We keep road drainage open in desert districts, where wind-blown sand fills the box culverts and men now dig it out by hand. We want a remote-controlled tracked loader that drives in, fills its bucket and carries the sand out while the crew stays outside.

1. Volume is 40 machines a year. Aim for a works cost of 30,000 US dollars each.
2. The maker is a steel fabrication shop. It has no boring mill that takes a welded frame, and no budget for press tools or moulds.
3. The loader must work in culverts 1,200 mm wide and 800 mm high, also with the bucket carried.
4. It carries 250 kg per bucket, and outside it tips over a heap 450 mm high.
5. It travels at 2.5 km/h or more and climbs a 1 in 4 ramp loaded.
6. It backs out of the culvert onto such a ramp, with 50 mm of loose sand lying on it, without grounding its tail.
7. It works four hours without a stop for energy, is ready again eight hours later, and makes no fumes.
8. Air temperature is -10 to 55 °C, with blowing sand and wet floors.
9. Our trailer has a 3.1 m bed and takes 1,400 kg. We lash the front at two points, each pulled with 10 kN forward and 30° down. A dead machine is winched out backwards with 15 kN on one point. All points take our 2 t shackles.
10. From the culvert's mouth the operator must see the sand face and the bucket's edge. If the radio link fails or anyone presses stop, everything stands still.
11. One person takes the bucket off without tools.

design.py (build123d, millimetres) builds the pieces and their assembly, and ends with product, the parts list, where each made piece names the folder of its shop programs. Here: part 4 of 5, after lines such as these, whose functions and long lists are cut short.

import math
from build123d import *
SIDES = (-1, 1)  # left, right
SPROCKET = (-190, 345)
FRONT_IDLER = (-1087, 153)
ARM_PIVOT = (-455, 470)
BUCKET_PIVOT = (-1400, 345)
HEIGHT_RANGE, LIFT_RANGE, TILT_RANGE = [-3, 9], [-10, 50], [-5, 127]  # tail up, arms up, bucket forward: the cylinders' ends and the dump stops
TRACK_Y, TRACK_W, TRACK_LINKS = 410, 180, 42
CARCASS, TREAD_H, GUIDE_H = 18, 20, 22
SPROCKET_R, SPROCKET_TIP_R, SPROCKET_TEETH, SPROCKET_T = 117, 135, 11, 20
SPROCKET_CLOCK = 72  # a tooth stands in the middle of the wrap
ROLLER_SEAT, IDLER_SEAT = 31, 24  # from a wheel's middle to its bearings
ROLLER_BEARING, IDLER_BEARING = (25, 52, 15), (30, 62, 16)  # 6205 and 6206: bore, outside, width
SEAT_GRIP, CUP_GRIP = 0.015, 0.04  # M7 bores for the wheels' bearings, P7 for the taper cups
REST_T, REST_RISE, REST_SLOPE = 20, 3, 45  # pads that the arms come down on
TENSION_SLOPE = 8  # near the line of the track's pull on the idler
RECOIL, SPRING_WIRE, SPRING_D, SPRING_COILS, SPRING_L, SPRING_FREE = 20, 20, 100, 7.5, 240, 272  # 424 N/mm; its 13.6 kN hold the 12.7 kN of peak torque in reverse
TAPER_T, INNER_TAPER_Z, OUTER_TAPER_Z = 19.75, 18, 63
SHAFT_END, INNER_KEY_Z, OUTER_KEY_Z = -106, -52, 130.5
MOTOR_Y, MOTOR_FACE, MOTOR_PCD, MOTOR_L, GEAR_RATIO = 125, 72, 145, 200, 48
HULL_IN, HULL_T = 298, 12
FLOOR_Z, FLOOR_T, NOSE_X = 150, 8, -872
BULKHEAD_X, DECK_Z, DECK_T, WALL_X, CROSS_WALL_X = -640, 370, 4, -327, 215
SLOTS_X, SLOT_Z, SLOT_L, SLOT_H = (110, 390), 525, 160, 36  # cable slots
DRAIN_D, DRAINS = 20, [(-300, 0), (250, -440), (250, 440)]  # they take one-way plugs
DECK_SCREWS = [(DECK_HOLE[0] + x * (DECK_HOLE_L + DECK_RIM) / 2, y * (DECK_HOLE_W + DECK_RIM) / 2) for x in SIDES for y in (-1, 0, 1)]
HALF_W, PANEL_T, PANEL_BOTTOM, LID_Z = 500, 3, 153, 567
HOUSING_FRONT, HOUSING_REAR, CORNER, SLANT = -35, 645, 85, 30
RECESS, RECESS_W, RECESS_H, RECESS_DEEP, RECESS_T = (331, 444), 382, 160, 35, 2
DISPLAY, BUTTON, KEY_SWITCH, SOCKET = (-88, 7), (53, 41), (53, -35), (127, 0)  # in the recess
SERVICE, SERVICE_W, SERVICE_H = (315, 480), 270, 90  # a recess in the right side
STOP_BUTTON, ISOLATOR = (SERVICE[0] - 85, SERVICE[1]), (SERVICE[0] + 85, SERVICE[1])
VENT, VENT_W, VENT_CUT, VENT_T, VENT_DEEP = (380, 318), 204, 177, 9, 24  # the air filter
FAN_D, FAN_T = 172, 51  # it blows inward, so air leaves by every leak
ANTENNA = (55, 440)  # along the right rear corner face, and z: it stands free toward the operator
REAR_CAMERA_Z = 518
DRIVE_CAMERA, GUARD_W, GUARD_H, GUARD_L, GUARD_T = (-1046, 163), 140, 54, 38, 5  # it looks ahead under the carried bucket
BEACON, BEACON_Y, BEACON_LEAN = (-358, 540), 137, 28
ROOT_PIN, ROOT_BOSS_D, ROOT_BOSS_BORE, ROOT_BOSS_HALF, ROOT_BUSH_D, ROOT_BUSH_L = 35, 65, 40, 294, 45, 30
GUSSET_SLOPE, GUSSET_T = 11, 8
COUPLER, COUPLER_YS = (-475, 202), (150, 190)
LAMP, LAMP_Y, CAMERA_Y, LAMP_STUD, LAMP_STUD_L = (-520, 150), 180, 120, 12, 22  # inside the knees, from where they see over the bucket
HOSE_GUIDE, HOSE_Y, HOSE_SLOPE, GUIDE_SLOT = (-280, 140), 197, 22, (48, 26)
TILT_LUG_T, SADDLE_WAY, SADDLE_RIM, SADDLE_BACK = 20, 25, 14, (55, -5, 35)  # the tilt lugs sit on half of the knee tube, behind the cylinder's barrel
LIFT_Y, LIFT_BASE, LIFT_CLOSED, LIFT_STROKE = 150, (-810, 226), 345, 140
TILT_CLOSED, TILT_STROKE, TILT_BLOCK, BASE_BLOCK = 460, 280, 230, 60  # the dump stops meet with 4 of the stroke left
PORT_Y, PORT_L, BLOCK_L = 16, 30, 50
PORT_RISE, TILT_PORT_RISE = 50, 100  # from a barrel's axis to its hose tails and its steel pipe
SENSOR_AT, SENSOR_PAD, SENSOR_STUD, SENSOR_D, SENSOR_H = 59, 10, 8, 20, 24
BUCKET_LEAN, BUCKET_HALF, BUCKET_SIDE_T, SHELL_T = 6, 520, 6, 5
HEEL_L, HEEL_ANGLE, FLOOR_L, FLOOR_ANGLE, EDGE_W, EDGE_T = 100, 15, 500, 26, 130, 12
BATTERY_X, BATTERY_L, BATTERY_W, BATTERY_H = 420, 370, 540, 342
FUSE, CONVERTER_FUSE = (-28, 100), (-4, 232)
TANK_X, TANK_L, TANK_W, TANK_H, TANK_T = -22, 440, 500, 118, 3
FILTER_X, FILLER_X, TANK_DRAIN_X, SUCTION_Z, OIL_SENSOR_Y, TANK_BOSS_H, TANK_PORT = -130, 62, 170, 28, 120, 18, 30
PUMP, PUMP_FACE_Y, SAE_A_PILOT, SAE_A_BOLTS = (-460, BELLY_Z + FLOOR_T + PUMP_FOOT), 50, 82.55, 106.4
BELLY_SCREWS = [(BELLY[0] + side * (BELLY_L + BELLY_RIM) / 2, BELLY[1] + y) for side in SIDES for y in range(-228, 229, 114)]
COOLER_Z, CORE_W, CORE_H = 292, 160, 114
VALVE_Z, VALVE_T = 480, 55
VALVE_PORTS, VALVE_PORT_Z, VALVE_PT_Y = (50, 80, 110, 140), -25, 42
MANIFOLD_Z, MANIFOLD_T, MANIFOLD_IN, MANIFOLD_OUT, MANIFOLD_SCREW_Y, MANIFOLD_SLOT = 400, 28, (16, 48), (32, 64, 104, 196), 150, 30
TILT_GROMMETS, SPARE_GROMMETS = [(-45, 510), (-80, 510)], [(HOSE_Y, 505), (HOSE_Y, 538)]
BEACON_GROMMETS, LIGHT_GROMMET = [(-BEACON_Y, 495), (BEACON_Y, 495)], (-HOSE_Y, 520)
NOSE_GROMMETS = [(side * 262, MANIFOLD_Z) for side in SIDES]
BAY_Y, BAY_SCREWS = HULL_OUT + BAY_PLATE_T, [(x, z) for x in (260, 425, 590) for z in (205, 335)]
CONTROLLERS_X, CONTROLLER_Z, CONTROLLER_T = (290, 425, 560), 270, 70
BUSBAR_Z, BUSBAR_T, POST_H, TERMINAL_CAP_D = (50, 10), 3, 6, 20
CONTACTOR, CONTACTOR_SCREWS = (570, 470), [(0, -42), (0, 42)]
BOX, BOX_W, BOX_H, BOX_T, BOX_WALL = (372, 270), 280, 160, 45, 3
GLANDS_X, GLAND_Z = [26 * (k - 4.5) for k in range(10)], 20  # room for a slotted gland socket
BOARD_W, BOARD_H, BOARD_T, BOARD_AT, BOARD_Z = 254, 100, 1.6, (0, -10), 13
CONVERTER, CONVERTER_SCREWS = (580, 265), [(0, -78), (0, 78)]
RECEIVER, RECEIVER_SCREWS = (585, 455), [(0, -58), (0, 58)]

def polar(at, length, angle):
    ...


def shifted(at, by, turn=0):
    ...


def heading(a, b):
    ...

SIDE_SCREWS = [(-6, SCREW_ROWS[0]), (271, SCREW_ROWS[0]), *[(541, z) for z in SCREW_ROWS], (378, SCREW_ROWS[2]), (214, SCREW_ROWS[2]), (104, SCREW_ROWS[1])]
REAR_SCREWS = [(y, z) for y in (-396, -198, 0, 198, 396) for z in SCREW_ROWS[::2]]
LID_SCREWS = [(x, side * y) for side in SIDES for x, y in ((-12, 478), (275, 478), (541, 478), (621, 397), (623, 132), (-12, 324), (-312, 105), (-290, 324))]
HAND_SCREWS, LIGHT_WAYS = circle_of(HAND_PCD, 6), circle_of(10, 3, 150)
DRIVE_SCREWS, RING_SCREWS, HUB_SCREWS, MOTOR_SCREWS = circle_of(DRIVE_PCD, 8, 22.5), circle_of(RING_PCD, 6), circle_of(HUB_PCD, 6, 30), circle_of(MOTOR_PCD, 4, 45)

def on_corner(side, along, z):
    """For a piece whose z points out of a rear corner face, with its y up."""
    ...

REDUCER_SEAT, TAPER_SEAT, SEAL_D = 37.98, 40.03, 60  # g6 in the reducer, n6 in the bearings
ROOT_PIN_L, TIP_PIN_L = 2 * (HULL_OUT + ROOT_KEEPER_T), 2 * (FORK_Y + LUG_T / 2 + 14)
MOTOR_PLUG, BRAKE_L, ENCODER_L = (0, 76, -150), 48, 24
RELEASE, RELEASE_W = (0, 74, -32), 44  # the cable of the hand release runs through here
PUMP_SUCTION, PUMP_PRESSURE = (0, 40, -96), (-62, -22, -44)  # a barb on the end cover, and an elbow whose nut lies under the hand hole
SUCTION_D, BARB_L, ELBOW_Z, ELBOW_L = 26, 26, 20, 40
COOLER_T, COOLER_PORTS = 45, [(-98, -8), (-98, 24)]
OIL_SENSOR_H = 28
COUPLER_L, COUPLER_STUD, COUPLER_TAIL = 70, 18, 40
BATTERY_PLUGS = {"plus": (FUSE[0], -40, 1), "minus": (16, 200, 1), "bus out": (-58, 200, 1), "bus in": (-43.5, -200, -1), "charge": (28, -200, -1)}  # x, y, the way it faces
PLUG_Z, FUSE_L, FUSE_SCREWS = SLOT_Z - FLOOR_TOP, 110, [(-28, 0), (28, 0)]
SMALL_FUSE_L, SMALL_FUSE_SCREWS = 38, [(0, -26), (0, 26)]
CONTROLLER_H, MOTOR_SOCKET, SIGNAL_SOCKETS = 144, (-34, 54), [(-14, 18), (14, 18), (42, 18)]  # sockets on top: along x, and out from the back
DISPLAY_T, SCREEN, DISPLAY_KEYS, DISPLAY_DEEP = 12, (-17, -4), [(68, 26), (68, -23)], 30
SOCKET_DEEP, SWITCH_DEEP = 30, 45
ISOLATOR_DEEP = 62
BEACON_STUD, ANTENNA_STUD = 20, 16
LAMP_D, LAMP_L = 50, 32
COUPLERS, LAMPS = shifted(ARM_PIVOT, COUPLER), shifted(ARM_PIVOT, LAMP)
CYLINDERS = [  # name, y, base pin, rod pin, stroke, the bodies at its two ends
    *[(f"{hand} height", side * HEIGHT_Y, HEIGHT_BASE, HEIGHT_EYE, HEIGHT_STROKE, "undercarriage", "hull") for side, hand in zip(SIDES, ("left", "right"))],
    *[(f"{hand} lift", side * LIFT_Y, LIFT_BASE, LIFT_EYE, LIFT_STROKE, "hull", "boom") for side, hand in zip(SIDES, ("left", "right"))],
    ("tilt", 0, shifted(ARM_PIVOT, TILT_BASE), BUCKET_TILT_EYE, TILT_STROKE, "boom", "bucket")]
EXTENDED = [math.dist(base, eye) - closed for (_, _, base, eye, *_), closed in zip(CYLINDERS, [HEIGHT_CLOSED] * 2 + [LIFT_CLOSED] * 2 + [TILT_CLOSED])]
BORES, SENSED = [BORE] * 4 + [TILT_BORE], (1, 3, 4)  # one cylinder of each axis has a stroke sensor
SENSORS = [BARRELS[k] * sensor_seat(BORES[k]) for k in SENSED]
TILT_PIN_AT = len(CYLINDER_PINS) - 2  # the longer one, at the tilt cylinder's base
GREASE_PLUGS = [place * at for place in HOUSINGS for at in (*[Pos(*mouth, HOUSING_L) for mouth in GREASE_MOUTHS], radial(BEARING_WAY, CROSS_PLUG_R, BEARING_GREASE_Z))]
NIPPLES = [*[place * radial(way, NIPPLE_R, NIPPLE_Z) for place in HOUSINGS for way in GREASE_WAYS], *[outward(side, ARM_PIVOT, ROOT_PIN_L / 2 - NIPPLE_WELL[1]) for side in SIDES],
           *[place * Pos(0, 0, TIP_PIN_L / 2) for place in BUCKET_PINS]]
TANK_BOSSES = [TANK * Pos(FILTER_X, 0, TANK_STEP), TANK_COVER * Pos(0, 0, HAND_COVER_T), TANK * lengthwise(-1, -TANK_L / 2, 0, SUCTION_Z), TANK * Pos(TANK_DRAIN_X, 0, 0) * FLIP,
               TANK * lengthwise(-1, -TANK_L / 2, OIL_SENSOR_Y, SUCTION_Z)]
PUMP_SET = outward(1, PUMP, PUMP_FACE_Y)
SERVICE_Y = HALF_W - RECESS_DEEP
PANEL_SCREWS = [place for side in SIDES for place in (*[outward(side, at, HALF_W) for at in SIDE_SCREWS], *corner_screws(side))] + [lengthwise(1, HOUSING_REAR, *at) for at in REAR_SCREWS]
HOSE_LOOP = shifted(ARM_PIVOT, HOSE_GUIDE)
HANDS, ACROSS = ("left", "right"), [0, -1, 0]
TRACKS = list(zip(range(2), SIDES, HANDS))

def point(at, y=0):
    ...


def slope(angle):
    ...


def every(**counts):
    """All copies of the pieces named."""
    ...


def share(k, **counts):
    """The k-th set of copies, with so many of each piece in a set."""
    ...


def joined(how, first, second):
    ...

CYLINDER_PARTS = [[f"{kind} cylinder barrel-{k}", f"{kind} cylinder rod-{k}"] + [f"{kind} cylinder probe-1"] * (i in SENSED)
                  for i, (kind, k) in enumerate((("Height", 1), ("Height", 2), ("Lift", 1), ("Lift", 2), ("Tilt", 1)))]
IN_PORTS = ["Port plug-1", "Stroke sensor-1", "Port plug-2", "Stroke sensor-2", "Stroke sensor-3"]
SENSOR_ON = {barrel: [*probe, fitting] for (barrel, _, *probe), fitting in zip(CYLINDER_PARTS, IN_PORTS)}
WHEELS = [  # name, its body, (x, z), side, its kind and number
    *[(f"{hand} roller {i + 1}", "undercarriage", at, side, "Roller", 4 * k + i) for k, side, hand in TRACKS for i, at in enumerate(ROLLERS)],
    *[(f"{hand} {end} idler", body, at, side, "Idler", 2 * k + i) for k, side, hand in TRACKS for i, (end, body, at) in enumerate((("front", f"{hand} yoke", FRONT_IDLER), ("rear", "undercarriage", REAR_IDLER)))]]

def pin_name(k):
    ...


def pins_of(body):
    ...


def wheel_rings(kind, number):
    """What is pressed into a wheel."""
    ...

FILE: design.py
HULL_WELDMENT = every(Floor=1, Hull_side=2, Nose_plate=1, Bulkhead=1, Cross_wall=1, Deck=1, Lift_bracket=4, Height_bracket=4, Tow_eye=2, Wing_wall=2,
                      Left_side_frame=1, Right_side_frame=1, Rear_frame=1, Top_frame=1, Beacon_tab=2)
GROMMETS = every(Grommet=4, Beacon_grommet=2, Triple_grommet=1, Cable_grommet=2)
LID_WASHERS, PANEL_WASHERS = every(Lid_washer=len(LID_SCREWS + DECK_SCREWS)), every(Panel_washer=len(PANEL_SCREWS + BELLY_SCREWS))
R_CLIPS = every(**{"R-clip": 2})
BODIES = {
    "undercarriage": every(Frame_plate=2, Cross_beam=1, Rubber_track=2),
    "hull": HULL_WELDMENT + pins_of("hull") + GROMMETS + LID_WASHERS + PANEL_WASHERS + every(
        Root_keeper=2, Root_keeper_screw=4, Grease_nipple=6, Grease_plug=6, Thrust_washer=2, Trunnion_snap_ring=2, Drain_plug=len(DRAINS),
        Slot_grommet=4, Drive_housing=2, Taper_bearing_outer_ring=4, Shaft_seal=2, Reducer_case=2, Reducer_screw=16, Track_motor_stator=2, Track_motor_brake=2, Track_motor_encoder=2, Motor_screw=8,
        Tank_base=1, Tank_hood=1, Tank_side=2, Tank_boss=5, Oil_sensor=1, Pickup_tube=1, Tank_ring=1, Tank_gasket=1, Tank_cover=1, Tank_cover_screw=len(HAND_SCREWS), Tank_plug=1,
        Tank_screw=4, Return_filter=1, Filler_breather=1, Suction_fitting=1, Pump_motor=1, Gear_pump=1, Pump_screw=2, Pump_motor_bolt=4, Belly_plate=1, Belly_bolt=len(BELLY_SCREWS),
        Oil_cooler=1, Louvre=1, Cooler_bolt=4, Valve_bank=1, Valve_screw=4, Hose_manifold=1, Manifold_screw=2, Manifold_nut=2, Root_pin=1, Battery=1, Battery_bolt=4, Main_fuse=1, Converter_fuse=1, Power_plate=1, Control_plate=1, Motor_controller=3,
        Bay_screw=12, Busbar=2, Terminal_screw=6, Terminal_cap=6, Contactor=1, Converter=1, Radio_receiver=1, Control_box=1, Unit_screw=26, Cable_gland=10, Control_board=1, Board_screw=6, Control_box_lid=1, Box_lid_screw=4,
        Beacon_base=2, Beacon_lens=2, Beacon_nut=2, Antenna=1, Antenna_nut=1, Left_panel=1, Control_recess=1, Data_plate=1, Blind_rivet_body=4, Blind_rivet_mandrel=4, Display=1, Display_screen=1, Display_button=2, Charging_socket=1, Instrument_screw=10, Reset_button=1,
        Key_switch=1, Ignition_key=1, Panel_nut=5, Right_panel=1, Service_recess=1, Filter_grille=1, Filter_mat=1, Emergency_stop=1, Emergency_stop_head=1, Isolator=1, Isolator_handle=1, Rear_panel=1, Rear_camera=1, Camera_screw=2,
        Intake_fan=1, Brake_release=1, Brake_release_handle=1, Side_gasket=2, Corner_gasket=2, Rear_gasket=1, Belly_gasket=1, Deck_gasket=1, Deck_cover=1, Deck_screw=len(DECK_SCREWS),
        Panel_screw=32, Lid_gasket=1, Lid=1, Lid_screw=len(LID_SCREWS)),
    "boom": pins_of("boom") + every(Arm=2, Boom_tube=2, Root_boss=1, Root_bush=2, Tip_boss=2, Tip_bush=4, Lift_lever=4, Tilt_lug=2, Gusset=2, Coupler_plate=1, Hose_guide=1, Hose_grommet=1, Quick_coupler=2, Coupler_cap=2, Coupler_nut=2,
                                    Camera_bracket=1, Lamp_bracket=1, Work_lamp=2, Work_lamp_glass=2, Front_camera=1, Front_camera_window=1, Lamp_nut=3),
    "bucket": pins_of("bucket") + share(3, Grease_nipple=2) + R_CLIPS + every(
        Carrier_plate=1, Carrier_lug=4, Carrier_horn=2, Carrier_rib=1, Carrier_web=2, Dump_stop=2, Lock_pin=2, Stop_pin=2, Bucket_pin=2, Keeper=2, Keeper_screw=4,
        Bucket_shell=1, Bucket_side=2, Cutting_edge=1, Bucket_brace=1, Bucket_hook=1, Bucket_guide=2, Bucket_ledge=1),
    **{f"{hand} sprocket": share(k, Sprocket_shaft=1, Taper_bearing_inner_ring=2, Bearing_nut=1, Reducer_key=1, Hub_key=2, Sprocket_hub=1, Sprocket=1, Sprocket_screw=6, Hub_washer=1, Hub_nut=1, Split_pin=1, Reducer_output=1) for k, _, hand in TRACKS},
    **{f"{hand} rotor": share(k, Track_motor_rotor=1, Reducer_input=1) for k, _, hand in TRACKS},
    **{f"{hand} yoke": share(k, Yoke_cheek=2, Yoke_bridge=1, Slide_block=2, Slide_flange=1, Flange_bolt=1, Recoil_spring=1) + share(3 * k, Idler_bolt=1)
       + share(2 * k, Idler_axle=1, Idler_bearing_inner_ring=2, Idler_cap=2) for k, _, hand in TRACKS},
    **{name: share(number, **{kind: 1}) + wheel_rings(kind, number) for name, _, _, _, kind, number in WHEELS},
    **{f"{name} {end}": [part] + SENSOR_ON.get(part, []) for (name, *_), parts in zip(CYLINDERS, CYLINDER_PARTS) for end, part in zip(("barrel", "rod"), parts)},
}

HULL_SIDES = every(Hull_side=2)
JOINS = [  # MAG fillet welds; those that close the hull run unbroken
    *joined("weld", ["Cross beam-1"], every(Frame_plate=2, Beam_lug=4, Arm_rest=2, Lashing_eye=2, Camera_guard=1)),
    *joined("weld", ["Floor-1"], HULL_SIDES + every(Nose_plate=1, Bulkhead=1, Cross_wall=1, Lift_bracket=4, Height_bracket=4, Tow_eye=2, Left_side_frame=1, Right_side_frame=1, Rear_frame=1)),
    *joined("weld", HULL_SIDES, every(Nose_plate=1, Bulkhead=1, Cross_wall=1, Deck=1, Rear_frame=1, Top_frame=1)),
    *joined("weld", ["Nose plate-1"], every(Lift_bracket=4)),
    *joined("weld", ["Bulkhead-1"], every(Height_bracket=4, Lift_bracket=4, Deck=1)),
    *joined("weld", ["Top frame-1"], every(Left_side_frame=1, Right_side_frame=1, Rear_frame=1, Deck=1)),
    *joined("weld", ["Rear frame-1"], every(Left_side_frame=1, Right_side_frame=1)),
    *joined("weld", ["Deck-1"], every(Beacon_tab=2)),
    *joined("weld", ["Tank hood-1"], every(Tank_base=1, Tank_side=2, Tank_ring=1, Pickup_tube=1) + ["Tank boss-1", "Tank boss-3", "Tank boss-5"]),
    *joined("weld", ["Tank base-1"], every(Tank_side=2) + ["Tank boss-4"]),
    ["Tank cover-1", "Tank boss-2", "weld"],
    *joined("weld", every(Arm=2), every(Boom_tube=2, Root_boss=1)),
    *joined("press", ["Root boss-1"], every(Root_bush=2)),
    *joined("weld", ["Boom tube-1"], every(Lift_lever=4)),
    *joined("weld", ["Boom tube-2"], every(Tilt_lug=2, Gusset=2)),
    *joined("weld", ["Arm-2"], every(Coupler_plate=1, Hose_guide=1, Lamp_bracket=1)),
    ["Arm-1", "Camera bracket-1", "weld"],
    *joined("weld", ["Carrier plate-1"], every(Carrier_lug=4, Carrier_horn=2, Carrier_rib=1, Dump_stop=2)),
    *joined("weld", ["Carrier rib-1"], every(Carrier_horn=2) + ["Carrier lug-2", "Carrier lug-3"]),
    *joined("weld", ["Bucket shell-1"], every(Bucket_side=2, Cutting_edge=1, Bucket_brace=1, Bucket_hook=1, Bucket_guide=2, Bucket_ledge=1)),
    *joined("weld", every(Cutting_edge=1, Bucket_brace=1), every(Bucket_side=2)),
    ["Left panel-1", "Control recess-1", "weld"],
    ["Right panel-1", "Service recess-1", "weld"],
    *[[*share(k, Terminal_screw=1, Terminal_cap=1), "press"] for k in range(6)],
    ["Isolator-1", "Isolator handle-1", "press"],
    ["Deck-1", "Triple grommet-1", "press"],
    *[[*share(k, Blind_rivet_body=1, Blind_rivet_mandrel=1), "crimp"] for k in range(4)],
    *[[body, pane, "glue"] for body, pane in zip(every(Beacon_base=2, Work_lamp=2, Front_camera=1), every(Beacon_lens=2, Work_lamp_glass=2, Front_camera_window=1))],  # sealed by their maker
    *[join for k, _, hand in TRACKS for join in (
        *joined("weld", share(k, Frame_plate=1), share(k, Frame_cover=1, Anchor_block=1)),
        *joined("weld", share(k, Yoke_bridge=1), share(k, Yoke_cheek=2)),
        *joined("weld", share(k, Spring_seat=1), share(k, Recoil_sleeve=1)),
        *joined("weld", share(k, Wing_wall=1), [HULL_SIDES[k], f"{hand.title()} side frame-1", "Floor-1", "Top frame-1"]),
        *joined("weld", share(k, Arm=1), share(k, Tip_boss=1, Gusset=1)),
        *joined("press", share(k, Lock_pin=1), share(k, Stop_pin=1)),
        *joined("press", share(k, Trunnion_ring=1), share(k, Trunnion_bush=1)),
        *joined("weld", share(k, Carrier_web=1), every(Carrier_plate=1, Carrier_rib=1) + share(k, Carrier_horn=1) + share(k + 1, Carrier_lug=1)),
        *joined("weld", share(k, Dump_stop=1), share(k, Carrier_lug=2)),
        *joined("press", share(k, Tip_boss=1), share(k, Tip_bush=2)),
        *joined("press", share(k, Drive_housing=1), share(k, Taper_bearing_outer_ring=2, Shaft_seal=1)),
        *joined("press", share(k, Sprocket_shaft=1), share(k, Taper_bearing_inner_ring=2)))],
    *[join for *_, kind, number in WHEELS for join in joined("press", share(number, **{kind: 1}), wheel_rings(kind, number))],
]

# By the stroke sensors the board holds tilt under 90 + 1.5 x the lift above 0 (the bucket 20 clear of the tracks), and lift over height - 15 (the arms 10 clear of their rests)
JOINTS = [
    {"name": "height", "type": "hinge", "on": "undercarriage", "moves": "hull", "at": point(SPROCKET), "axis": ACROSS, "range": HEIGHT_RANGE, "after": {"lift": 15}},
    {"name": "lift", "type": "hinge", "on": "hull", "moves": "boom", "at": point(ARM_PIVOT), "axis": [0, 1, 0], "range": LIFT_RANGE},
    {"name": "tilt", "type": "hinge", "on": "boom", "moves": "bucket", "at": point(BUCKET_PIVOT), "axis": ACROSS, "range": TILT_RANGE, "after": {"lift": 35}},
    # With its cover off, the tension nut sets each idler from 15 forward to 35 back; only the recoil is a joint
    *[joint for _, side, hand in TRACKS for joint in (
        {"name": f"{hand} sprocket", "type": "hinge", "on": "hull", "moves": f"{hand} sprocket", "at": point(SPROCKET, side * TRACK_Y), "axis": ACROSS},
        {"name": f"{hand} rotor", "type": "hinge", "on": "hull", "moves": f"{hand} rotor", "at": point(SPROCKET, side * MOTOR_Y), "axis": [1, 0, 0]},
        {"name": f"{hand} recoil", "type": "slide", "on": "undercarriage", "moves": f"{hand} yoke", "at": point(FRONT_IDLER, side * TRACK_Y), "axis": slope(TENSION_SLOPE), "range": [0, RECOIL]})],
    *[{"name": name, "type": "hinge", "on": body, "moves": name, "at": point(at, side * TRACK_Y), "axis": ACROSS} for name, body, at, side, *_ in WHEELS],
    *[joint for (name, y, base, eye, stroke, body, _), out in zip(CYLINDERS, EXTENDED) for joint in (
        {"name": f"{name} barrel", "type": "hinge", "on": body, "moves": f"{name} barrel", "at": point(base, y), "axis": ACROSS},
        {"name": f"{name} rod", "type": "slide", "on": f"{name} barrel", "moves": f"{name} rod", "at": point(eye, y), "axis": slope(heading(base, eye)), "range": [-out, stroke - out]})],
]

COUPLES = [
    *[{"follows": f"{hand} rotor", "drive": f"{hand} sprocket", "ratio": side * GEAR_RATIO, "between": share(k, Reducer_input=1, Reducer_output=1), "unit": True} for k, side, hand in TRACKS],
    *[{"follows": name, "drive": f"{HANDS[side > 0]} sprocket", "between": [f"{kind}-{number + 1}", f"Sprocket-{1 + (side > 0)}"], "belt": f"Rubber track-{1 + (side > 0)}"} for name, _, _, side, kind, number in WHEELS],
]

STOPS = [
    *[{"joint": f"{hand} recoil", "at": at, "between": [f"Yoke bridge-{k + 1}", stop]} for k, _, hand in TRACKS for at, stop in ((0, share(k, Spring_nut=2)[0]), (RECOIL, f"Recoil sleeve-{k + 1}"))],
    {"joint": "tilt", "at": TILT_RANGE[1], "between": share(0, Dump_stop=1, Arm=1)},
]

SHOW = [
    {"move": {"lift": -7, "tilt": 24}, "seconds": 0.8},
    {"move": {"left sprocket": 240, "right sprocket": 240, "roll": math.radians(240) * (SPROCKET_R + CARCASS / 2)}, "seconds": 1.2},
    {"move": {"tilt": -4, "lift": 15}, "seconds": 0.8},
    {"move": {"height": 8, "left sprocket": 0, "right sprocket": 0, "roll": 0}, "seconds": 1.2},
    {"move": {"lift": 49, "tilt": 30}, "seconds": 1},
    {"move": {"tilt": 127}, "seconds": 1},
    {"move": {"lift": 0, "tilt": 0, "height": 0}, "seconds": 1.2},
]


def seats(diameter, grade, *zs):
    """Bearing seats that are held closely, and in line."""
    return {"general": "ISO 2768-mK", "features": [{"at": [0, diameter / 2, z], "size": grade, "position": 0.03, "ra": 0.8} for z in zs]}


TOLERANCES = {
    "Roller": seats(ROLLER_BEARING[1] - SEAT_GRIP, "JS6", -ROLLER_SEAT - 8, ROLLER_SEAT + 8),
    "Idler": seats(IDLER_BEARING[1] - SEAT_GRIP, "JS7", -IDLER_SEAT - 8, IDLER_SEAT + 8),
    "Drive housing": seats(80 - CUP_GRIP, "JS7", INNER_TAPER_Z + 10, OUTER_TAPER_Z + 10),
    "Sprocket shaft": seats(TAPER_SEAT, "js6", OUTER_TAPER_Z + 10),
}

# Order of assembly

UP, DOWN, REAR, FRONT, LEFT, RIGHT = [0, 0, 1], [0, 0, -1], [1, 0, 0], [-1, 0, 0], [0, -1, 0], [0, 1, 0]


def put(names, way=None, travel=100):
    names = [names] if isinstance(names, str) else names
    return {"put": names, "from": list(way), "travel": travel} if way else {"put": names}


def along(names, *path):
    return {"put": [names] if isinstance(names, str) else names, "path": [list(move) for move in path]}


def group(name, *steps):
    return {"group": name, "steps": list(steps)}


def wheel_group(name, kind, k):
    rings = [share(2 * k + end, **{f"{kind} bearing inner ring": 1, f"{kind} bearing outer ring": 1}) for end in range(2)]
    outside = wheel_rings(kind, k)[2:] + share(k, **{f"{kind} cap": 2})
    return group(name, put(f"{kind}-{k + 1}"), put(f"{kind} axle-{k + 1}", LEFT, 130), put(rings[0], LEFT, 40), put(rings[1], RIGHT, 40), *[put(piece, (LEFT, RIGHT)[i % 2], 25) for i, piece in enumerate(outside)])


def pin_steps(k, side, travel=66):
    """A cylinder's pin with its first circlip on, from that side, and then its second circlip."""
    first, second = share(k, Circlip=2)[::-side]
    return [group(f"pin {k + 1}", put(pin_name(k)), put(first, [0, side, 0], 10)), put(f"@pin {k + 1}", [0, side, 0], travel), put(second, [0, -side, 0], 7)]


def singly(names, way, travel):
    return [put(name, way, travel) for name in names]


def screwed(names, places, travel):
    """Each comes along the z axis of its place."""
    return [put(name, place.z_axis.direction, travel) for name, place in zip(names, places)]


def bay_steps(k, side, name):
    """A bay's plate goes down through the top frame with its units on, and is screwed from inside the hull."""
    return [along(f"@{name}", [0, 12 * side, 0], point(polar((0, 0), 110, 90 + SLANT)), [0, 0, 320]), *singly(share(k, Bay_screw=6), [0, -side, 0], 50)]


def wheel_steps(k, side, hand):
    out, inward = [0, side, 0], [0, -side, 0]
    nuts, blocks, bolts = share(k, Spring_nut=2), share(k, Slide_block=2), share(k, Idler_bolt=3)
    back, ahead = slope(TENSION_SLOPE), slope(180 + TENSION_SLOPE)
    return [
        group(f"{hand} trunnion", put(share(k, Trunnion_ring=1)), put(share(k, Trunnion_bush=1), inward, 40)), put(f"@{hand} trunnion", inward, 30), put(share(k, Ring_screw=6), out, 30),
        group(f"{hand} spring seat", put(share(k, Spring_seat=1)), put(share(k, Recoil_sleeve=1), ahead, 20)),
        group(f"{hand} tensioner", put(share(k, Tension_screw=1)), *singly(share(k, Jam_nut=1, Tension_nut=1), back, 125), *singly([nuts[1], f"@{hand} spring seat", *share(k, Recoil_spring=1)], ahead, 325),
              put(f"@{hand} yoke", ahead, 60), put(nuts[0], ahead, 30)),
        along(f"@{hand} tensioner", point(polar((0, 0), -90, TENSION_SLOPE)), [0, 150 * side, 0]),
        *[wheel_group(name, kind, number) for name, _, _, where, kind, number in WHEELS if where == side],
        put(f"@{hand} front idler", ahead, 230), put(blocks[k], out, 20), put(bolts[0], out, 45), *singly([blocks[1 - k], *share(k, Slide_flange=1, Flange_bolt=1)], inward, 55),
        *[step for i in range(4) for step in (put(f"@{hand} roller {i + 1}", DOWN, 120), put(share(k, Roller_bolt=8)[2 * i], inward, 35))],
        put(share(k, Idler_spacer=2)[1 - k], out, 30), put(f"@{hand} rear idler", out, 140), put(bolts[1], inward, 45)]


def housing_steps(k, side, hand):
    out, inward = [0, side, 0], [0, -side, 0]
    cups, cones = share(k, Taper_bearing_outer_ring=2), share(k, Taper_bearing_inner_ring=2)
    return [
        group(f"{hand} shaft", put(share(k, Sprocket_shaft=1)), put(cones[1], inward, 150)),
        group(f"{hand} housing", put(share(k, Drive_housing=1)), *screwed(share(k, Grease_plug=3), GREASE_PLUGS[3 * k:], 10), put(cups[0], inward, 40), put(cups[1], out, 40),
              put(f"@{hand} shaft", out, 160), put(cones[0], inward, 100), put(share(k, Bearing_nut=1), inward, 80),
              put(share(k, Shaft_seal=1), out, 115), put(share(k, Reducer_key=1) + share(2 * k, Hub_key=1), slope(SPROCKET_CLOCK), 15), put(share(2 * k + 1, Hub_key=1), slope(SPROCKET_CLOCK + 180), 15)),
        along(f"@{hand} housing", [0, -200 * side, 0], [30, 0, 0], [0, 0, 350]),
        *singly(share(k, Thrust_washer=1, Trunnion_snap_ring=1), out, 140), *screwed(share(k, Grease_nipple=2), NIPPLES[2 * k:], 10)]


def reducer_steps(k, side, _):
    """The four lower screws are passed in under the reducer, the foremost first."""
    screws = sorted(zip(share(k, Reducer_screw=8), DRIVE_SCREWS), key=lambda screw: screw[1])
    return [along(share(k, Reducer_case=1, Reducer_output=1, Reducer_input=1), [0, (SHAFT_END - 6) * side, 0], [30, 0, 0], [0, 0, 350]),
            *[along(name, [0, -48 * side, 0], [0, 0, side * y - 95], [96 - x, 0, 0], [0, 0, 340]) for name, (x, y) in screws if side * y > 0],
            *[put(name, [0, -side, 0], 48) for name, (_, y) in screws if side * y < 0]]


def track_steps(k, side, hand):
    out = [0, side, 0]
    return [
        group(f"{hand} sprocket", put(share(k, Sprocket_hub=1)), put(share(k, Sprocket=1), out, 50), put(share(k, Sprocket_screw=6), out, 40)),
        put(f"@{hand} sprocket", out, 120), put(share(k, Hub_washer=1), out, 40), put(share(k, Hub_nut=1), out, 35), put(share(k, Split_pin=1), slope(SPROCKET_CLOCK + 180), 55),
        {"put": share(k, Rubber_track=1), "in_place": "wound"},  # it is endless, and is levered on from the side with the idler drawn back
        put(share(k, Idler_spacer=2)[k], out, 30), put(share(k, Side_plate=1), out, 40),
        put(share(k, Tension_cover=1), out, 20), put(share(k, Roller_bolt=8)[1::2] + share(k, Anchor_bolt=2) + share(k, Idler_bolt=3)[2:], out, 45)]


def keeper_steps(k, side, way):
    return [put(share(k, Keeper=1), way, 15), put(share(k, Keeper_screw=2) + share(6 + k, Grease_nipple=1), [0, side, 0], 20)]


def root_keeper_steps(k, side):
    return [put(share(k, Root_keeper=1), [0, side, 0], 10), put(share(k, Root_keeper_screw=2) + share(4 + k, Grease_nipple=1), [0, side, 0], 20)]


def on_side_frame(name, k, side):
    """A side panel's screws or washers."""
    names = share(k, **{name: len(SIDE_SCREWS) + 3})
    return [put(names[:-3], [0, side, 0], 20), put(names[-3:], [0.7071, 0.7071 * side, 0], 20)]


def side_panel_steps(k, side, hand):
    return [put(share(k, Side_gasket=1, Corner_gasket=1), [0, side, 0], 20), *on_side_frame("Panel washer", k, side), put(f"@{hand} panel", [0, side, 0], 110), *on_side_frame("Panel screw", k, side)]


BUCKET_UP, BUCKET_REAR = slope(90 - BUCKET_LEAN), slope(-BUCKET_LEAN)
HOOK_AXIS, HOOK_SWING = shifted(BUCKET_PIVOT, (-64, 145), -BUCKET_LEAN), 32  # the bucket hangs by its hook, and swings home onto the carrier
OFF_DECK = [0, 0, 5], [-120, 0, 0], [0, 0, 200]
ORDER = [
    put("Cross beam-1"), *singly(every(Beam_lug=4), REAR, 90), put(every(Arm_rest=2), slope(90 + REST_SLOPE), 40), put(every(Lashing_eye=2), FRONT, 20), put("Camera guard-1", DOWN, 20),
    *[step for k, side, _ in TRACKS for step in (put(share(k, Frame_plate=1), [0, side, 0], 30), *singly(share(k, Anchor_block=1, Frame_cover=1), [0, side, 0], 30))],
    *[group(f"{hand} yoke", put(share(k, Yoke_bridge=1)), put(f"Yoke cheek-{2 * k + 1}", LEFT, 20), put(f"Yoke cheek-{2 * k + 2}", RIGHT, 20)) for k, _, hand in TRACKS],
    group("hull", put("Floor-1"), put(every(Tow_eye=2), DOWN, 20), put("Bulkhead-1", UP, 20), put("Nose plate-1", UP, 20), *singly(every(Height_bracket=4, Lift_bracket=4), UP, 100), put("Cross wall-1", UP, 20),
          put(HULL_SIDES[0], LEFT, 30), put(HULL_SIDES[1], RIGHT, 30), put("Deck-1", UP, 220), put(every(Beacon_tab=2), FRONT, 30), put("Rear frame-1", REAR, 20), put(every(Wing_wall=2), slope(90 + SLANT), 480),
          put("Left side frame-1", LEFT, 100), put("Right side frame-1", RIGHT, 100), put("Top frame-1", UP, 20)),
    group("tank cover", put("Tank cover-1"), put("Tank boss-2", UP, 20)),
    group("tank", put("Tank hood-1"), put(["Tank boss-1", "Tank ring-1"], UP, 20), put(["Tank boss-3", "Tank boss-5"], FRONT, 20), put("Pickup tube-1", DOWN, 60), put("Tank side-1", LEFT, 20), put("Tank side-2", RIGHT, 20),
          put("Tank base-1", DOWN, 20), put("Tank boss-4", DOWN, 20), put("Suction fitting-1", FRONT, 20), put("Oil sensor-1", FRONT, 55), put("Tank plug-1", DOWN, 20),  # it is flushed before its cover goes on
          put("Tank gasket-1", UP, 10), put("@tank cover", UP, 20), put(every(Tank_cover_screw=len(HAND_SCREWS)), UP, 15)),
    group("boom", put("Boom tube-1"), put("Lift lever-2", LEFT, 110), put("Lift lever-1", LEFT, 70), put("Lift lever-3", RIGHT, 110), put("Lift lever-4", RIGHT, 70), put("Arm-1", LEFT, 20), put("Boom tube-2", RIGHT, 20),
          put("Arm-2", RIGHT, 20), *singly(every(Tilt_lug=2), slope(SADDLE_WAY), 80), put(every(Gusset=2), slope(-GUSSET_SLOPE), 30), put(every(Coupler_plate=1, Hose_guide=1, Camera_bracket=1, Lamp_bracket=1), UP, 80),
          put("Root boss-1", LEFT, 2 * ROOT_BOSS_HALF), put("Tip boss-1", LEFT, 50), put("Tip boss-2", RIGHT, 50),  # welded last, on the two mandrels of a jig
          put(["Root bush-1", "Tip bush-1", "Tip bush-3"], LEFT, 50), put(["Root bush-2", "Tip bush-2", "Tip bush-4"], RIGHT, 50), *[put(share(k, Quick_coupler=1, Coupler_cap=1), FRONT, 50) for k in range(2)],
          put(every(Coupler_nut=2), REAR, 35), put("Hose grommet-1", slope(-HOSE_SLOPE), 15),
          *[put(names, FRONT, 30) for names in (share(0, Work_lamp=1, Work_lamp_glass=1), share(1, Work_lamp=1, Work_lamp_glass=1), every(Front_camera=1, Front_camera_window=1))], put(every(Lamp_nut=3), REAR, 16)),
    group("carrier", put("Carrier plate-1"), *singly(every(Carrier_rib=1, Carrier_horn=2, Carrier_lug=4, Dump_stop=2, Carrier_web=2), BUCKET_REAR, 100)),
    group("bucket", put("Bucket shell-1"), put("Cutting edge-1", slope(180 - FLOOR_ANGLE - BUCKET_LEAN), 20), put("Bucket brace-1", slope(180 - BUCKET_LEAN), 20), put("Bucket side-1", LEFT, 20), put("Bucket side-2", RIGHT, 20),
          put(every(Bucket_guide=2, Bucket_ledge=1), BUCKET_REAR, 20), put("Bucket hook-1", BUCKET_REAR, 80)),
    *[step for track in TRACKS for step in wheel_steps(*track)], put("Drive camera-1", FRONT, 40), put(share(1, Camera_screw=2), REAR, 14),
    put("@hull", REAR, 1100), put(GROMMETS, REAR, 15), put(share(0, Slot_grommet=2), RIGHT, 20), put(share(1, Slot_grommet=2), LEFT, 20), put(every(Drain_plug=len(DRAINS)), DOWN, 15),
    along("@tank", [0, 0, 420]), put(every(Tank_screw=4), UP, 15),
    *[step for track in TRACKS for step in housing_steps(*track)],
    *[step for track in TRACKS for step in reducer_steps(*track)],
    *[step for k, _, _ in TRACKS for step in (along(share(k, Track_motor_stator=1, Track_motor_rotor=1, Track_motor_brake=1, Track_motor_encoder=1), [54, 0, 0], [0, 0, 300]), *singly(share(k, Motor_screw=4), REAR, 32))],
    put(every(Return_filter=1, Filler_breather=1), UP, 20), put("Valve bank-1", UP, 180), put(every(Valve_screw=4), FRONT, 68), put("Hose manifold-1", FRONT, 35), put(every(Manifold_screw=2), FRONT, 42), *[along(name, [16, 0, 0], [0, 0, 110], [40, 0, 0], [0, 0, 80]) for name in every(Manifold_nut=2)],
    along("Oil cooler-1", [0, 0, -10], [110, 0, 0], [0, 0, -240]), put("Louvre-1", UP, 150), put(every(Cooler_bolt=4), FRONT, 35),
    group("pump set", put("Pump motor-1"), put("Gear pump-1", LEFT, 30), put(every(Pump_screw=2), LEFT, 35), put("Belly plate-1", DOWN, 20), put(every(Pump_motor_bolt=4), DOWN, 30),
          put("Belly gasket-1", UP, 180), put(PANEL_WASHERS[-len(BELLY_SCREWS):], UP, 10)),
    put("@pump set", DOWN, 190), put(every(Belly_bolt=len(BELLY_SCREWS)), DOWN, 25),
    along("Deck gasket-1", *OFF_DECK), put(LID_WASHERS[len(LID_SCREWS):], UP, 10), along("Deck cover-1", *OFF_DECK), put(every(Deck_screw=len(DECK_SCREWS)), UP, 15),
    *[group(f"{name} cylinder", put(parts), put(fitting, RIGHT, 10)) for (name, *_), parts, fitting in zip(CYLINDERS[:4], CYLINDER_PARTS, IN_PORTS)],
    *[step for k, side, hand in TRACKS for step in (put(f"@{hand} height cylinder", UP, 300), *pin_steps(2 * k, side), *pin_steps(2 * k + 1, side, 170))],
    *[step for k, side, hand in TRACKS for step in (along(f"@{hand} lift cylinder", [10, 0, 0], [0, 0, 300]), *pin_steps(4 + 2 * k, side))],
    *[step for track in TRACKS for step in track_steps(*track)],
    along("@boom", [-25, 0, 0], [0, 0, 300]), put("Root pin-1", LEFT, ROOT_PIN_L + 10), *root_keeper_steps(0, -1), *root_keeper_steps(1, 1),
    *[step for k, side, _ in TRACKS for step in pin_steps(5 + 2 * k, -side)],
    *[put(share(k, Beacon_base=1, Beacon_lens=1), slope(90 + BEACON_LEAN), 24) for k in range(2)],
    *[along(name, point(polar((0, 0), 16, BEACON_LEAN - 90)), [0, -60 * side, 0], [-30, 0, 0], [0, 0, 150]) for name, side in zip(every(Beacon_nut=2), SIDES)],
    put("@carrier", slope(180 - BUCKET_LEAN), 120), *[step for k, side, _ in TRACKS for step in (put(share(k, Bucket_pin=1), [0, side, 0], 100), *keeper_steps(k, side, slope(180 - BUCKET_LEAN)))],
    put(CYLINDER_PARTS[4], UP, 100), *pin_steps(TILT_PIN_AT, -1, 90), *pin_steps(9, -1), put("Stroke sensor-3", LEFT, 10),
    group("power bay", put("Power plate-1"), put(every(Motor_controller=3, Contactor=1), RIGHT, 20), put(every(Unit_screw=22)[8:], RIGHT, 20), put(every(Busbar=2), RIGHT, 20), put(every(Terminal_screw=6), RIGHT, 15),
          put(every(Terminal_cap=6), RIGHT, 15)),

    group("control box", put("Control box-1"), put(every(Cable_gland=10), UP, 12), put("Control board-1", LEFT, 40), put(every(Board_screw=6), LEFT, 12), put("Control box lid-1", LEFT, 10), put(every(Box_lid_screw=4), LEFT, 20)),
    group("control bay", put("Control plate-1"), put("@control box", LEFT, 20), put(every(Converter=1, Radio_receiver=1), LEFT, 20), put(every(Unit_screw=8), LEFT, 20)),
    *bay_steps(0, -1, "control bay"), *bay_steps(1, 1, "power bay"),
    put("Battery-1", UP, 420), put(every(Battery_bolt=4), DOWN, 35), put(every(Main_fuse=1, Converter_fuse=1), UP, 80), put(every(Unit_screw=26)[22:], UP, 20),
    {**along("@bucket", point(polar((0, 0), 45, 90 - BUCKET_LEAN - HOOK_SWING)), point(polar((0, 0), 60, 90 - BUCKET_LEAN)), [-200, 0, 0]), "turn": {"at": point(HOOK_AXIS), "axis": [0, 1, 0], "angle": HOOK_SWING}},
    put(every(Lock_pin=2), BUCKET_UP, 200), *[along(name, point(polar((0, 0), 120, -BUCKET_LEAN)), [0, 0, 400]) for name in every(Stop_pin=2)], put(R_CLIPS, BUCKET_REAR, 50),
    group("left panel", put("Left panel-1"), put("Control recess-1", RIGHT, 20), put("Data plate-1", LEFT, 10), *[put(share(k, Blind_rivet_body=1, Blind_rivet_mandrel=1), LEFT, 12) for k in range(4)], put(every(Display=1, Display_screen=1, Display_button=2), LEFT, 70),
          put(every(Charging_socket=1, Reset_button=1), LEFT, 70), put(every(Key_switch=1, Ignition_key=1), LEFT, 85), put(every(Instrument_screw=6), RIGHT, 12), put(every(Panel_nut=2), RIGHT, 50)),
    *side_panel_steps(*TRACKS[0]),
    group("right panel", put("Right panel-1"), put("Service recess-1", LEFT, 20), put(every(Filter_grille=1, Filter_mat=1, Intake_fan=1), RIGHT, 80), put(every(Instrument_screw=10)[6:], LEFT, 12),
          put("Antenna-1", [0.7071, 0.7071, 0], 20), put(every(Antenna_nut=1), [-0.7071, -0.7071, 0], 20), put(every(Emergency_stop=1, Emergency_stop_head=1), RIGHT, 85), put("Panel nut-3", LEFT, 50),
          put("Isolator-1", LEFT, 25), put("Panel nut-4", RIGHT, 40), put("Isolator handle-1", RIGHT, 35), put(every(Brake_release=1, Brake_release_handle=1), RIGHT, 85), put("Panel nut-5", LEFT, 50)),
    *side_panel_steps(*TRACKS[1]),
    put("Rear gasket-1", REAR, 10), put(PANEL_WASHERS[-len(REAR_SCREWS + BELLY_SCREWS):-len(BELLY_SCREWS)], REAR, 10),
    group("rear panel", put("Rear panel-1"), put("Rear camera-1", REAR, 15), put(every(Camera_screw=2), FRONT, 14)), put("@rear panel", REAR, 20), put(every(Panel_screw=32)[-len(REAR_SCREWS):], REAR, 20),
    put("Lid gasket-1", UP, 20), put(every(Lid_washer=len(LID_SCREWS)), UP, 10), put("Lid-1", UP, 20), put(every(Lid_screw=len(LID_SCREWS)), UP, 15),
]


# Hoses and cables
# Their clips, lugs and plugs, the suction hose's two clamps and the cores of a cable are not drawn


def laid(body, radius, *corners):
    """Points and directions along straight runs, with the corners bent to a radius."""
    corners = [Vector(corner) for corner in corners]
    ways = [(b - a).normalized() for a, b in zip(corners, corners[1:])]
    marks = [(corners[0], ways[0])]
    for corner, arriving, leaving in zip(corners[1:], ways, ways[1:]):
        lead = radius * math.tan(math.radians(arriving.get_angle(leaving) / 2))
        marks += [(corner - arriving * lead, arriving), (corner + leaving * lead, leaving)]
    marks.append((corners[-1], ways[-1]))
    return [[body, list(at), list(way)] for k, (at, way) in enumerate(marks) if k == 0 or (at - marks[k - 1][0]).length > 2]


def line(diameter, *corners, then=(), bend=None, finish="black rubber"):
    """A hose or cable that is laid in the hull, and then goes on over a joint."""
    return {"d": diameter, "finish": finish, "through": laid("hull", bend or 3.8 * diameter, *corners) + list(then)}


def power(diameter, *corners):
    return line(diameter, *corners, finish="orange rubber")


def cylinder_port(k, y, x, way, rise=PORT_RISE):
    """The end of a hose on the k-th cylinder's tail, which lies at x along the barrel and points that way."""
    name, _, base, eye, *_ = CYLINDERS[k]
    return [f"{name} barrel", point(shifted(base, (x, way * rise), heading(base, eye)), y), slope(heading(base, eye) + 90 + 90 * way)]


def gland(k, *corners, aside=0):
    """A cable's corners from the k-th plug of the control board, out through its gland."""
    x, y = BOX[0] + GLANDS_X[k], aside - BAY_Y - GLAND_Z
    return (x, y, BOX[1] + BOARD_AT[1] + BOARD_H / 2), (x, y, corners[0]), *corners[1:]


def socket(k, number, z):
    """The two last corners of a cable that comes down from z into a socket of the k-th motor controller."""
    x, out = [MOTOR_SOCKET, *SIGNAL_SOCKETS][number]
    return [(CONTROLLERS_X[k] + x, BAY_Y + out, height) for height in (z, CONTROLLER_Z + CONTROLLER_H / 2 + 12)]


def plug(name):
    return (BATTERY_X + BATTERY_PLUGS[name][0], BATTERY_PLUGS[name][1], SLOT_Z)


HOSE = 14  # SAE 100 R18, DN8, 210 bar, with M16 x 1.5 swivel nuts; it may bend to a radius of 45
VALVE_X, VALVE_TAIL_Z, OUTLET_X = CROSS_WALL_X - VALVE_T - PORT_L, VALVE_Z + VALVE_PORT_Z, WALL_X - MANIFOLD_T - PORT_L
TAIL_X, MOTOR_BOX = BASE_BLOCK + BLOCK_L + PORT_L, (SPROCKET[0] + MOTOR_FACE - MOTOR_PLUG[2], SPROCKET[1] + MOTOR_PLUG[1])
ENCODER_X, COOLER_X = SPROCKET[0] + MOTOR_FACE + MOTOR_L + BRAKE_L + ENCODER_L, BULKHEAD_X + HULL_T + COOLER_T
PANEL_IN, LAMP_X, ANTENNA_END = RECESS_DEEP - HALF_W, LAMPS[0] - LAMP_L / 2, [tuple((on_corner(1, *ANTENNA) * Pos(0, 0, -ANTENNA_STUD - back)).position) for back in (35, 0)]
INLET, OUTLET = [tuple((PUMP_SET * Pos(port) * Pos(0, 0, -length)).position) for port, length in ((PUMP_SUCTION, BARB_L), (PUMP_PRESSURE, PORT_L))]
ELBOW, LOOP_Y = tuple((TANK_BOSSES[2] * Pos(ELBOW_L, 0, TANK_BOSS_H + ELBOW_Z)).position), -230  # both hoses of the pump lie in a slack loop
LIGHT_XS, FEED_X, OIL_SENSOR = (52, 62, 72), BATTERY_X + CONVERTER_FUSE[0], (TANK_BOSSES[4] * Pos(0, 0, TANK_BOSS_H + OIL_SENSOR_H - 8)).position
NOSE_DROP_X, LEVER_X, LEVER_Z = WALL_X + 30, SPROCKET[0] + MOTOR_FACE + MOTOR_L - RELEASE[2], SPROCKET[1] + RELEASE[1]


def from_valve(y):
    return (VALVE_X, y, VALVE_TAIL_Z), (VALVE_X - 50, y, VALVE_TAIL_Z)


def under_valve(y):
    return [(CROSS_WALL_X - VALVE_T / 2, y, z) for z in (VALVE_Z - 50 - PORT_L, 342)]


def from_receiver(z, x, y):
    """Along the left bay at y, to x in its front slot."""
    return (RECEIVER[0] - 35, -356, z), (500, -356, z), (480, y, z - 78), (200, y, z - 78), (x, y, SLOT_Z)


def to_wall(k):
    """From the left front slot through the k-th way of the triple grommet."""
    (y, z), lane = shifted(LIGHT_GROMMET, LIGHT_WAYS[k]), 8 * k - 278
    return (LIGHT_XS[k], lane, SLOT_Z), (-20, lane, 545), (-200, lane + 54, 545), (-280, y, z), (WALL_X - 10, y, z)


def to_nose(side):
    """Down through the deck's wall and along the hull's side, and in under the arm."""
    y, z = NOSE_GROMMETS[side > 0]
    return (NOSE_DROP_X, y, z), (-380, y, z), (-420, y, DECK_Z + 8), (-670, y, DECK_Z + 8), (-670, y, 210), (-720, side * 202, 210)


def sensor_port(k, angle, leaving=False):
    """A cable's end on the side of the k-th stroke sensor's head."""
    x, y, z = (SENSORS[k] * Pos(0, 0, SENSOR_H - 8)).position
    return [f"{CYLINDERS[SENSED[k]][0]} barrel", point(polar((x, z), SENSOR_D / 2, angle), y), slope(angle + 180 * (not leaving))]


def along_arm(k):
    """Over the root tube and along the left arm, in a bight that gives the length for the lowest lift."""
    y = 8 * (k - 1) - HOSE_Y
    return [["boom", [-540, y, 595], slope(172)], ["boom", [-720, y, 535], FRONT]]


def lamp_stud(y):
    return ["boom", [LAMPS[0] + LAMP_STUD_L, y, LAMPS[1]], FRONT]


HOSES = [
    line(SUCTION_D, INLET, (INLET[0], LOOP_Y, INLET[2]), (ELBOW[0], LOOP_Y, ELBOW[2]), ELBOW, bend=89),  # tank to pump
    line(HOSE, *under_valve(VALVE_PT_Y), (-265, VALVE_PT_Y, 342), (-375, VALVE_PT_Y, 245), (-375, LOOP_Y, 245), (OUTLET[0], LOOP_Y, OUTLET[2]), OUTLET),  # pump to valve
    line(HOSE, *under_valve(-VALVE_PT_Y), (-290, -VALVE_PT_Y, 342), (-400, -98, COOLER_Z + 24), (COOLER_X + PORT_L, -98, COOLER_Z + 24)),  # valve to cooler
    line(HOSE, (COOLER_X + PORT_L, -98, COOLER_Z - 8), (-390, -98, COOLER_Z - 8), (-280, 0, COOLER_Z - 9), (TANK_X + FILTER_X - 44, 0, COOLER_Z - 9)),  # cooler to filter
    *[line(HOSE, *from_valve(side * port), (-60, side * y, VALVE_TAIL_Z), (-130, side * y, VALVE_TAIL_Z), (-240, side * y, MANIFOLD_Z), (WALL_X + PORT_L, side * y, MANIFOLD_Z))
      for side in SIDES for port, y in zip(VALVE_PORTS, MANIFOLD_IN)],
    *[line(HOSE, (OUTLET_X, side * y, MANIFOLD_Z), (-420, side * y, MANIFOLD_Z), (-490, side * wide, MANIFOLD_Z), (-560, side * wide, MANIFOLD_Z),  # they pass over the hand hole's cover
           then=[["hull", [-660, side * wide, 420], FRONT], cylinder_port(k, side * y, TAIL_X, 1)]) for k, side, _ in TRACKS for y, wide in zip(MANIFOLD_OUT, (62, 80))],
    *[line(HOSE, (OUTLET_X, side * y, MANIFOLD_Z), (-510, side * y, MANIFOLD_Z), (-600, side * y, 450), (-650, side * y, 450), then=[cylinder_port(2 + k, side * (LIFT_Y + end * PORT_Y), TAIL_X, 1)])
      for k, side, _ in TRACKS for end, y in zip(SIDES, MANIFOLD_OUT[2:])],
    *[line(HOSE, *from_valve(-port), (-200, y, z), (WALL_X - 10, y, z), then=[["boom", [-560, y, 556], slope(163)], ["boom", [-920, y, 690], slope(168)], cylinder_port(4, end * PORT_Y, TILT_BLOCK - PORT_L, -1, TILT_PORT_RISE)])
      for port, (y, z), end in zip(VALVE_PORTS[2:], TILT_GROMMETS, (1, -1))],
    *[line(HOSE, *from_valve(port), (-200, y, z), (WALL_X - 10, y, z), then=[["boom", [-540, y - 54, z + 82], slope(172)], ["boom", point(polar(HOSE_LOOP, 9 * end, 90 - HOSE_SLOPE), y), slope(180 - HOSE_SLOPE)],
                                                                            ["boom", [COUPLERS[0] + COUPLER_TAIL, coupler, COUPLERS[1]], FRONT]])
      for port, (y, z), coupler, end in zip(VALVE_PORTS[2:], SPARE_GROMMETS[::-1], COUPLER_YS, (1, -1))],
]

BOWDEN = [  # one wire from the handle lifts both brakes' levers
    line(7, (SERVICE[0], SERVICE_Y - SWITCH_DEEP, SERVICE[1]), (SERVICE[0], 385, SERVICE[1]), (334, 340, SLOT_Z), (334, 285, SLOT_Z), (334, 215, 548), (LEVER_X, 215, 548), (LEVER_X, 215, LEVER_Z),
         (LEVER_X, MOTOR_Y + RELEASE_W / 2, LEVER_Z), bend=55),
    line(7, *[(LEVER_X, side * (MOTOR_Y - RELEASE_W / 2), LEVER_Z) for side in SIDES]),
]

# Supply rails
#   72 V (23 cells, 84 V when full), 250 A: battery, main fuse, isolator, contactor and busbars to the three motor controllers; 50 mm2. The controllers hold the sum under 250 A.
#   72 V, 6 A: from the isolator's load side through a 10 A fuse to the converter, which the key switch wakes. With the isolator off all is dead, and the brakes stay set.
#   72 V, 40 A: the charging socket to the battery's own charge inlet, which its management board fuses and switches. Neither pole is tied to the hull.
#   24 V, 16 A: converter to the control board, whose 15 A fuse feeds all that follows.   5 V, 1 A and 3.3 V: made on the board for its logic.
# Motors (45 A rated, 90 A peak; pump 70 A, 140 A peak): left track on controller 1, right track on 2, pump on 3, each by one 3 x 10 mm2 silicone cable.
# Encoders and winding thermistors: each to the middle signal socket of its motor's controller. The board slows the pump when the oil passes 80 C.
# Control board, plug by plug
#   J1  eight valve coils, 0.8 A each and four at a time, on low-side switches, a 5 A fuse to each four          J2  both track brakes, 1 A each, on one switch, fused 3 A
#   J3  intake fan, 2 A          J4  both beacons, 0.25 A, through a two-hole insert          J5  both work lamps, 0.8 A
#   J6  stop loop: the receiver's stop relays and one contact of the emergency stop, in series, feed the contactor's coil and the relay that supplies valves and brakes; the button's other contact goes to an input
#   J7  CAN to the battery, and on to the three controllers, the oil sensor and the stroke sensors of lift and height          J8  display on CAN, with the key switch and the reset button
#   J9  radio receiver on CAN; its stop relays open on the transmitter's stop button and on loss of the link; it takes the antenna, and feeds the three cameras and the tilt's stroke sensor          J10  24 V from the converter, and the key's contact back to it
CABLES = HOSES + BOWDEN + [
    power(13, plug("plus"), (plug("plus")[0], FUSE[1] - FUSE_L / 2, SLOT_Z)),
    power(13, (BATTERY_X + FUSE[0], FUSE[1] + FUSE_L / 2, SLOT_Z), (BATTERY_X + FUSE[0], 330, SLOT_Z), (BATTERY_X + FUSE[0], 384, 496), (BATTERY_X + FUSE[0], SERVICE_Y - ISOLATOR_DEEP, 496)),
    power(13, (ISOLATOR[0] + 8, SERVICE_Y - ISOLATOR_DEEP, 464), (ISOLATOR[0] + 8, 350, 464), (CONTACTOR[0] - 28, 350, 464)),
    power(13, (585, 378, CONTACTOR[1] - 32), (585, 378, 405), (CONTROLLERS_X[2], 408, 360), (CONTROLLERS_X[2], 408, CONTROLLER_Z + BUSBAR_Z[0] + TERMINAL_CAP_D / 2)),
    line(13, plug("minus"), (plug("minus")[0], 350, SLOT_Z), (490, 445, 480), (490, 445, CONTROLLER_Z + BUSBAR_Z[1]), (CONTROLLERS_X[2] - TERMINAL_CAP_D / 2, 408, CONTROLLER_Z + BUSBAR_Z[1])),
    power(16, (MOTOR_BOX[0], -MOTOR_Y - 30, MOTOR_BOX[1]), (MOTOR_BOX[0], -220, MOTOR_BOX[1]), (96, -220, SLOT_Z), (96, 376, SLOT_Z), *socket(0, 0, 415)),
    power(16, (MOTOR_BOX[0], MOTOR_Y + 30, MOTOR_BOX[1]), (MOTOR_BOX[0], 190, MOTOR_BOX[1]), (76, 262, SLOT_Z), (76, 398, SLOT_Z), (240, 398, 417), *socket(1, 0, 417)),
    power(16, (PUMP[0] + 84, 225, 292), (-298, 225, 292), (-298, 232, 470), (-120, 232, 470), (56, 232, SLOT_Z), (56, 420, SLOT_Z), (230, 420, 417), (400, 420, 417), *socket(2, 0, 417)),
    line(6, (ENCODER_X, -MOTOR_Y, SPROCKET[1]), (200, -MOTOR_Y, SPROCKET[1]), (200, -75, 300), (200, 245, 300), (165, 255, SLOT_Z), (165, 350, SLOT_Z), (240, 350, 440), *socket(0, 2, 390)),
    line(6, (ENCODER_X, MOTOR_Y, SPROCKET[1]), (182, MOTOR_Y, SPROCKET[1]), (182, 225, SPROCKET[1]), (145, 240, SLOT_Z), (145, 358, SLOT_Z), (290, 358, 455), *socket(1, 2, 425)),
    line(6, (PUMP[0] + 84, 243, 306), (-310, 243, 306), (-310, 252, 462), (-100, 252, 456), (125, 270, 456), (125, 270, SLOT_Z), (125, 364, SLOT_Z), (200, 364, 490), (320, 360, 415), (500, 354, 400), *socket(2, 2, 392)),
    power(12, (RECESS[0] + SOCKET[0], PANEL_IN + SOCKET_DEEP, RECESS[1]), (RECESS[0] + SOCKET[0], -400, RECESS[1]), (plug("charge")[0], -350, SLOT_Z), plug("charge")),
    power(5, (FEED_X, SERVICE_Y - ISOLATOR_DEEP, 470), (FEED_X, 380, 470), (FEED_X, 330, SLOT_Z), (FEED_X, CONVERTER_FUSE[1] + SMALL_FUSE_L / 2, SLOT_Z)),
    power(5, (FEED_X, CONVERTER_FUSE[1] - SMALL_FUSE_L / 2, SLOT_Z), (FEED_X, -415, SLOT_Z), (510, -405, 480), (560, -385, 400), (600, -350, 365), (600, -350, CONVERTER[1] + 68)),
    line(5, (FEED_X + 14, plug("minus")[1] - 30, SLOT_Z), (FEED_X + 14, -403, SLOT_Z), (510, -393, 480), (560, -373, 400), (586, -350, 365), (586, -350, CONVERTER[1] + 68)),
    line(9, *gland(0, 415, (135, -345, SLOT_Z), (135, -235, SLOT_Z), (135, -190, 506), (135, -157, 506))),
    line(7, *gland(1, 430, (116, -360, SLOT_Z), (116, -255, SLOT_Z), (120, -255, SPROCKET[1]), (120, -MOTOR_Y - 61, SPROCKET[1]))),
    line(7, (120, 43 - MOTOR_Y, SPROCKET[1] + 43), (120, MOTOR_Y - 43, SPROCKET[1] + 43)),
    line(6, *gland(2, 400, (318, -325, 440), (322, -325, SLOT_Z), (322, 335, SLOT_Z), (345, 355, 442), (VENT[0] - 20, 450, 442), (VENT[0] - 20, 450, VENT[1] + FAN_D / 2 - 2))),
    *[line(4, *gland(3, 460, (87 + 3 * side, 3 * side - 382, SLOT_Z), (87 + 3 * side, 3 * side - 250, SLOT_Z), (-60, 3 * side - 250, SLOT_Z), (-250, 3 * side - 200, 488), (-270, side * BEACON_Y, 495), (-334, side * BEACON_Y, 495),
                     point(polar(BEACON, BEACON_STUD, BEACON_LEAN - 90), side * BEACON_Y), aside=2.2 * side)) for side in SIDES],
    line(7, *gland(5, 470, (346, -330, SLOT_Z), (346, 375, SLOT_Z), (STOP_BUTTON[0], 380, STOP_BUTTON[1] + 5), (STOP_BUTTON[0], SERVICE_Y - SWITCH_DEEP, STOP_BUTTON[1] + 5))),
    line(5, (STOP_BUTTON[0] + 10, 432, STOP_BUTTON[1]), (275, 432, STOP_BUTTON[1]), (305, 420, 545), (500, 365, 545), (515, 365, 490), (CONTACTOR[0] - 28, 365, 490)),
    line(6, *gland(6, 450, (plug("bus in")[0], -342, SLOT_Z), plug("bus in"))),
    line(6, plug("bus out"), (plug("bus out")[0], 332, SLOT_Z), (276, 332, 470), *socket(0, 1, 400)),
    *[line(6, *socket(k, 3, 385)[::-1], *socket(k + 1, 1, 385)) for k in range(2)],
    line(8, *gland(7, 410, (300, -390, 451), (RECESS[0] + DISPLAY[0], -395, 451), (RECESS[0] + DISPLAY[0], PANEL_IN + DISPLAY_DEEP, 451))),
    *[line(4, (RECESS[0] + DISPLAY[0] + 59, -445, z), (345, -445, z), (RECESS[0] + x - 10, -445, RECESS[1] + y)) for (x, y), z in ((BUTTON, 475), (KEY_SWITCH, 427))],
    line(7, *gland(8, 425, (RECEIVER[0] - 35, -342, 425))),
    line(8, *gland(9, 403, (552, -342, 403), (552, -342, CONVERTER[1] + 68))),
    line(5, (RECEIVER[0] - 35, -335, 490), (500, -335, 490), (470, -375, 548), (408, -375, 548), (408, -335, SLOT_Z), (408, -280, SLOT_Z), (408, -240, 548), (470, -200, 548), (470, 230, 548), (456, 270, SLOT_Z), (456, 335, SLOT_Z), (520, 400, 500), *ANTENNA_END),
    line(5, (RECEIVER[0] - 35, -348, 480), (490, -348, 480), (462, -348, SLOT_Z), (462, -240, SLOT_Z), (560, -120, REAR_CAMERA_Z), (590, 0, REAR_CAMERA_Z), (HOUSING_REAR - 12, 0, REAR_CAMERA_Z)),
    line(6, *gland(4, 475, (160, -418, SLOT_Z - 6), (LIGHT_XS[0], -418, SLOT_Z), *to_wall(0)), then=[*along_arm(0), lamp_stud(-LAMP_Y)]),
    line(6, *from_receiver(450, LIGHT_XS[1], -408), *to_wall(1), then=[*along_arm(1), lamp_stud(-CAMERA_Y)]),
    line(6, *from_receiver(440, LIGHT_XS[2], -398), *to_wall(2), then=[*along_arm(2), sensor_port(2, 0)]),
    line(6, *from_receiver(460, 42, -428), (42, -286, SLOT_Z), (-60, -286, 480), (NOSE_DROP_X, NOSE_GROMMETS[0][0], 480), *to_nose(-1), (-790, -202, 210), (-830, -195, 275), (NOSE_X, -195, 275),
         then=[["undercarriage", [-985, -175, DRIVE_CAMERA[1]], RIGHT], ["undercarriage", [DRIVE_CAMERA[0] + 12, -CAMERA_Y, DRIVE_CAMERA[1]], FRONT]]),  # a bight behind the beam lets the nose rise
    line(6, *socket(2, 3, 385)[::-1], (500, 330, 400), (480, 286, 410), (262, 286, 410), (250, 280, 548), (190, 280, 548), (190, 280, 200), (OIL_SENSOR.X, 280, OIL_SENSOR.Z), OIL_SENSOR + (0, SENSOR_D / 2, 0)),
    line(6, OIL_SENSOR + (0, 0, SENSOR_D / 2), OIL_SENSOR + (0, 0, 45), (NOSE_DROP_X, NOSE_GROMMETS[1][0], 240), *to_nose(1), (-750, 202, 210), then=[sensor_port(1, -90)]),
    {"d": 6, "finish": "black rubber", "through": [sensor_port(1, 135, leaving=True), ["hull", [-850, 160, 335], [-0.8, -0.6, 0]], sensor_port(0, 90)]},
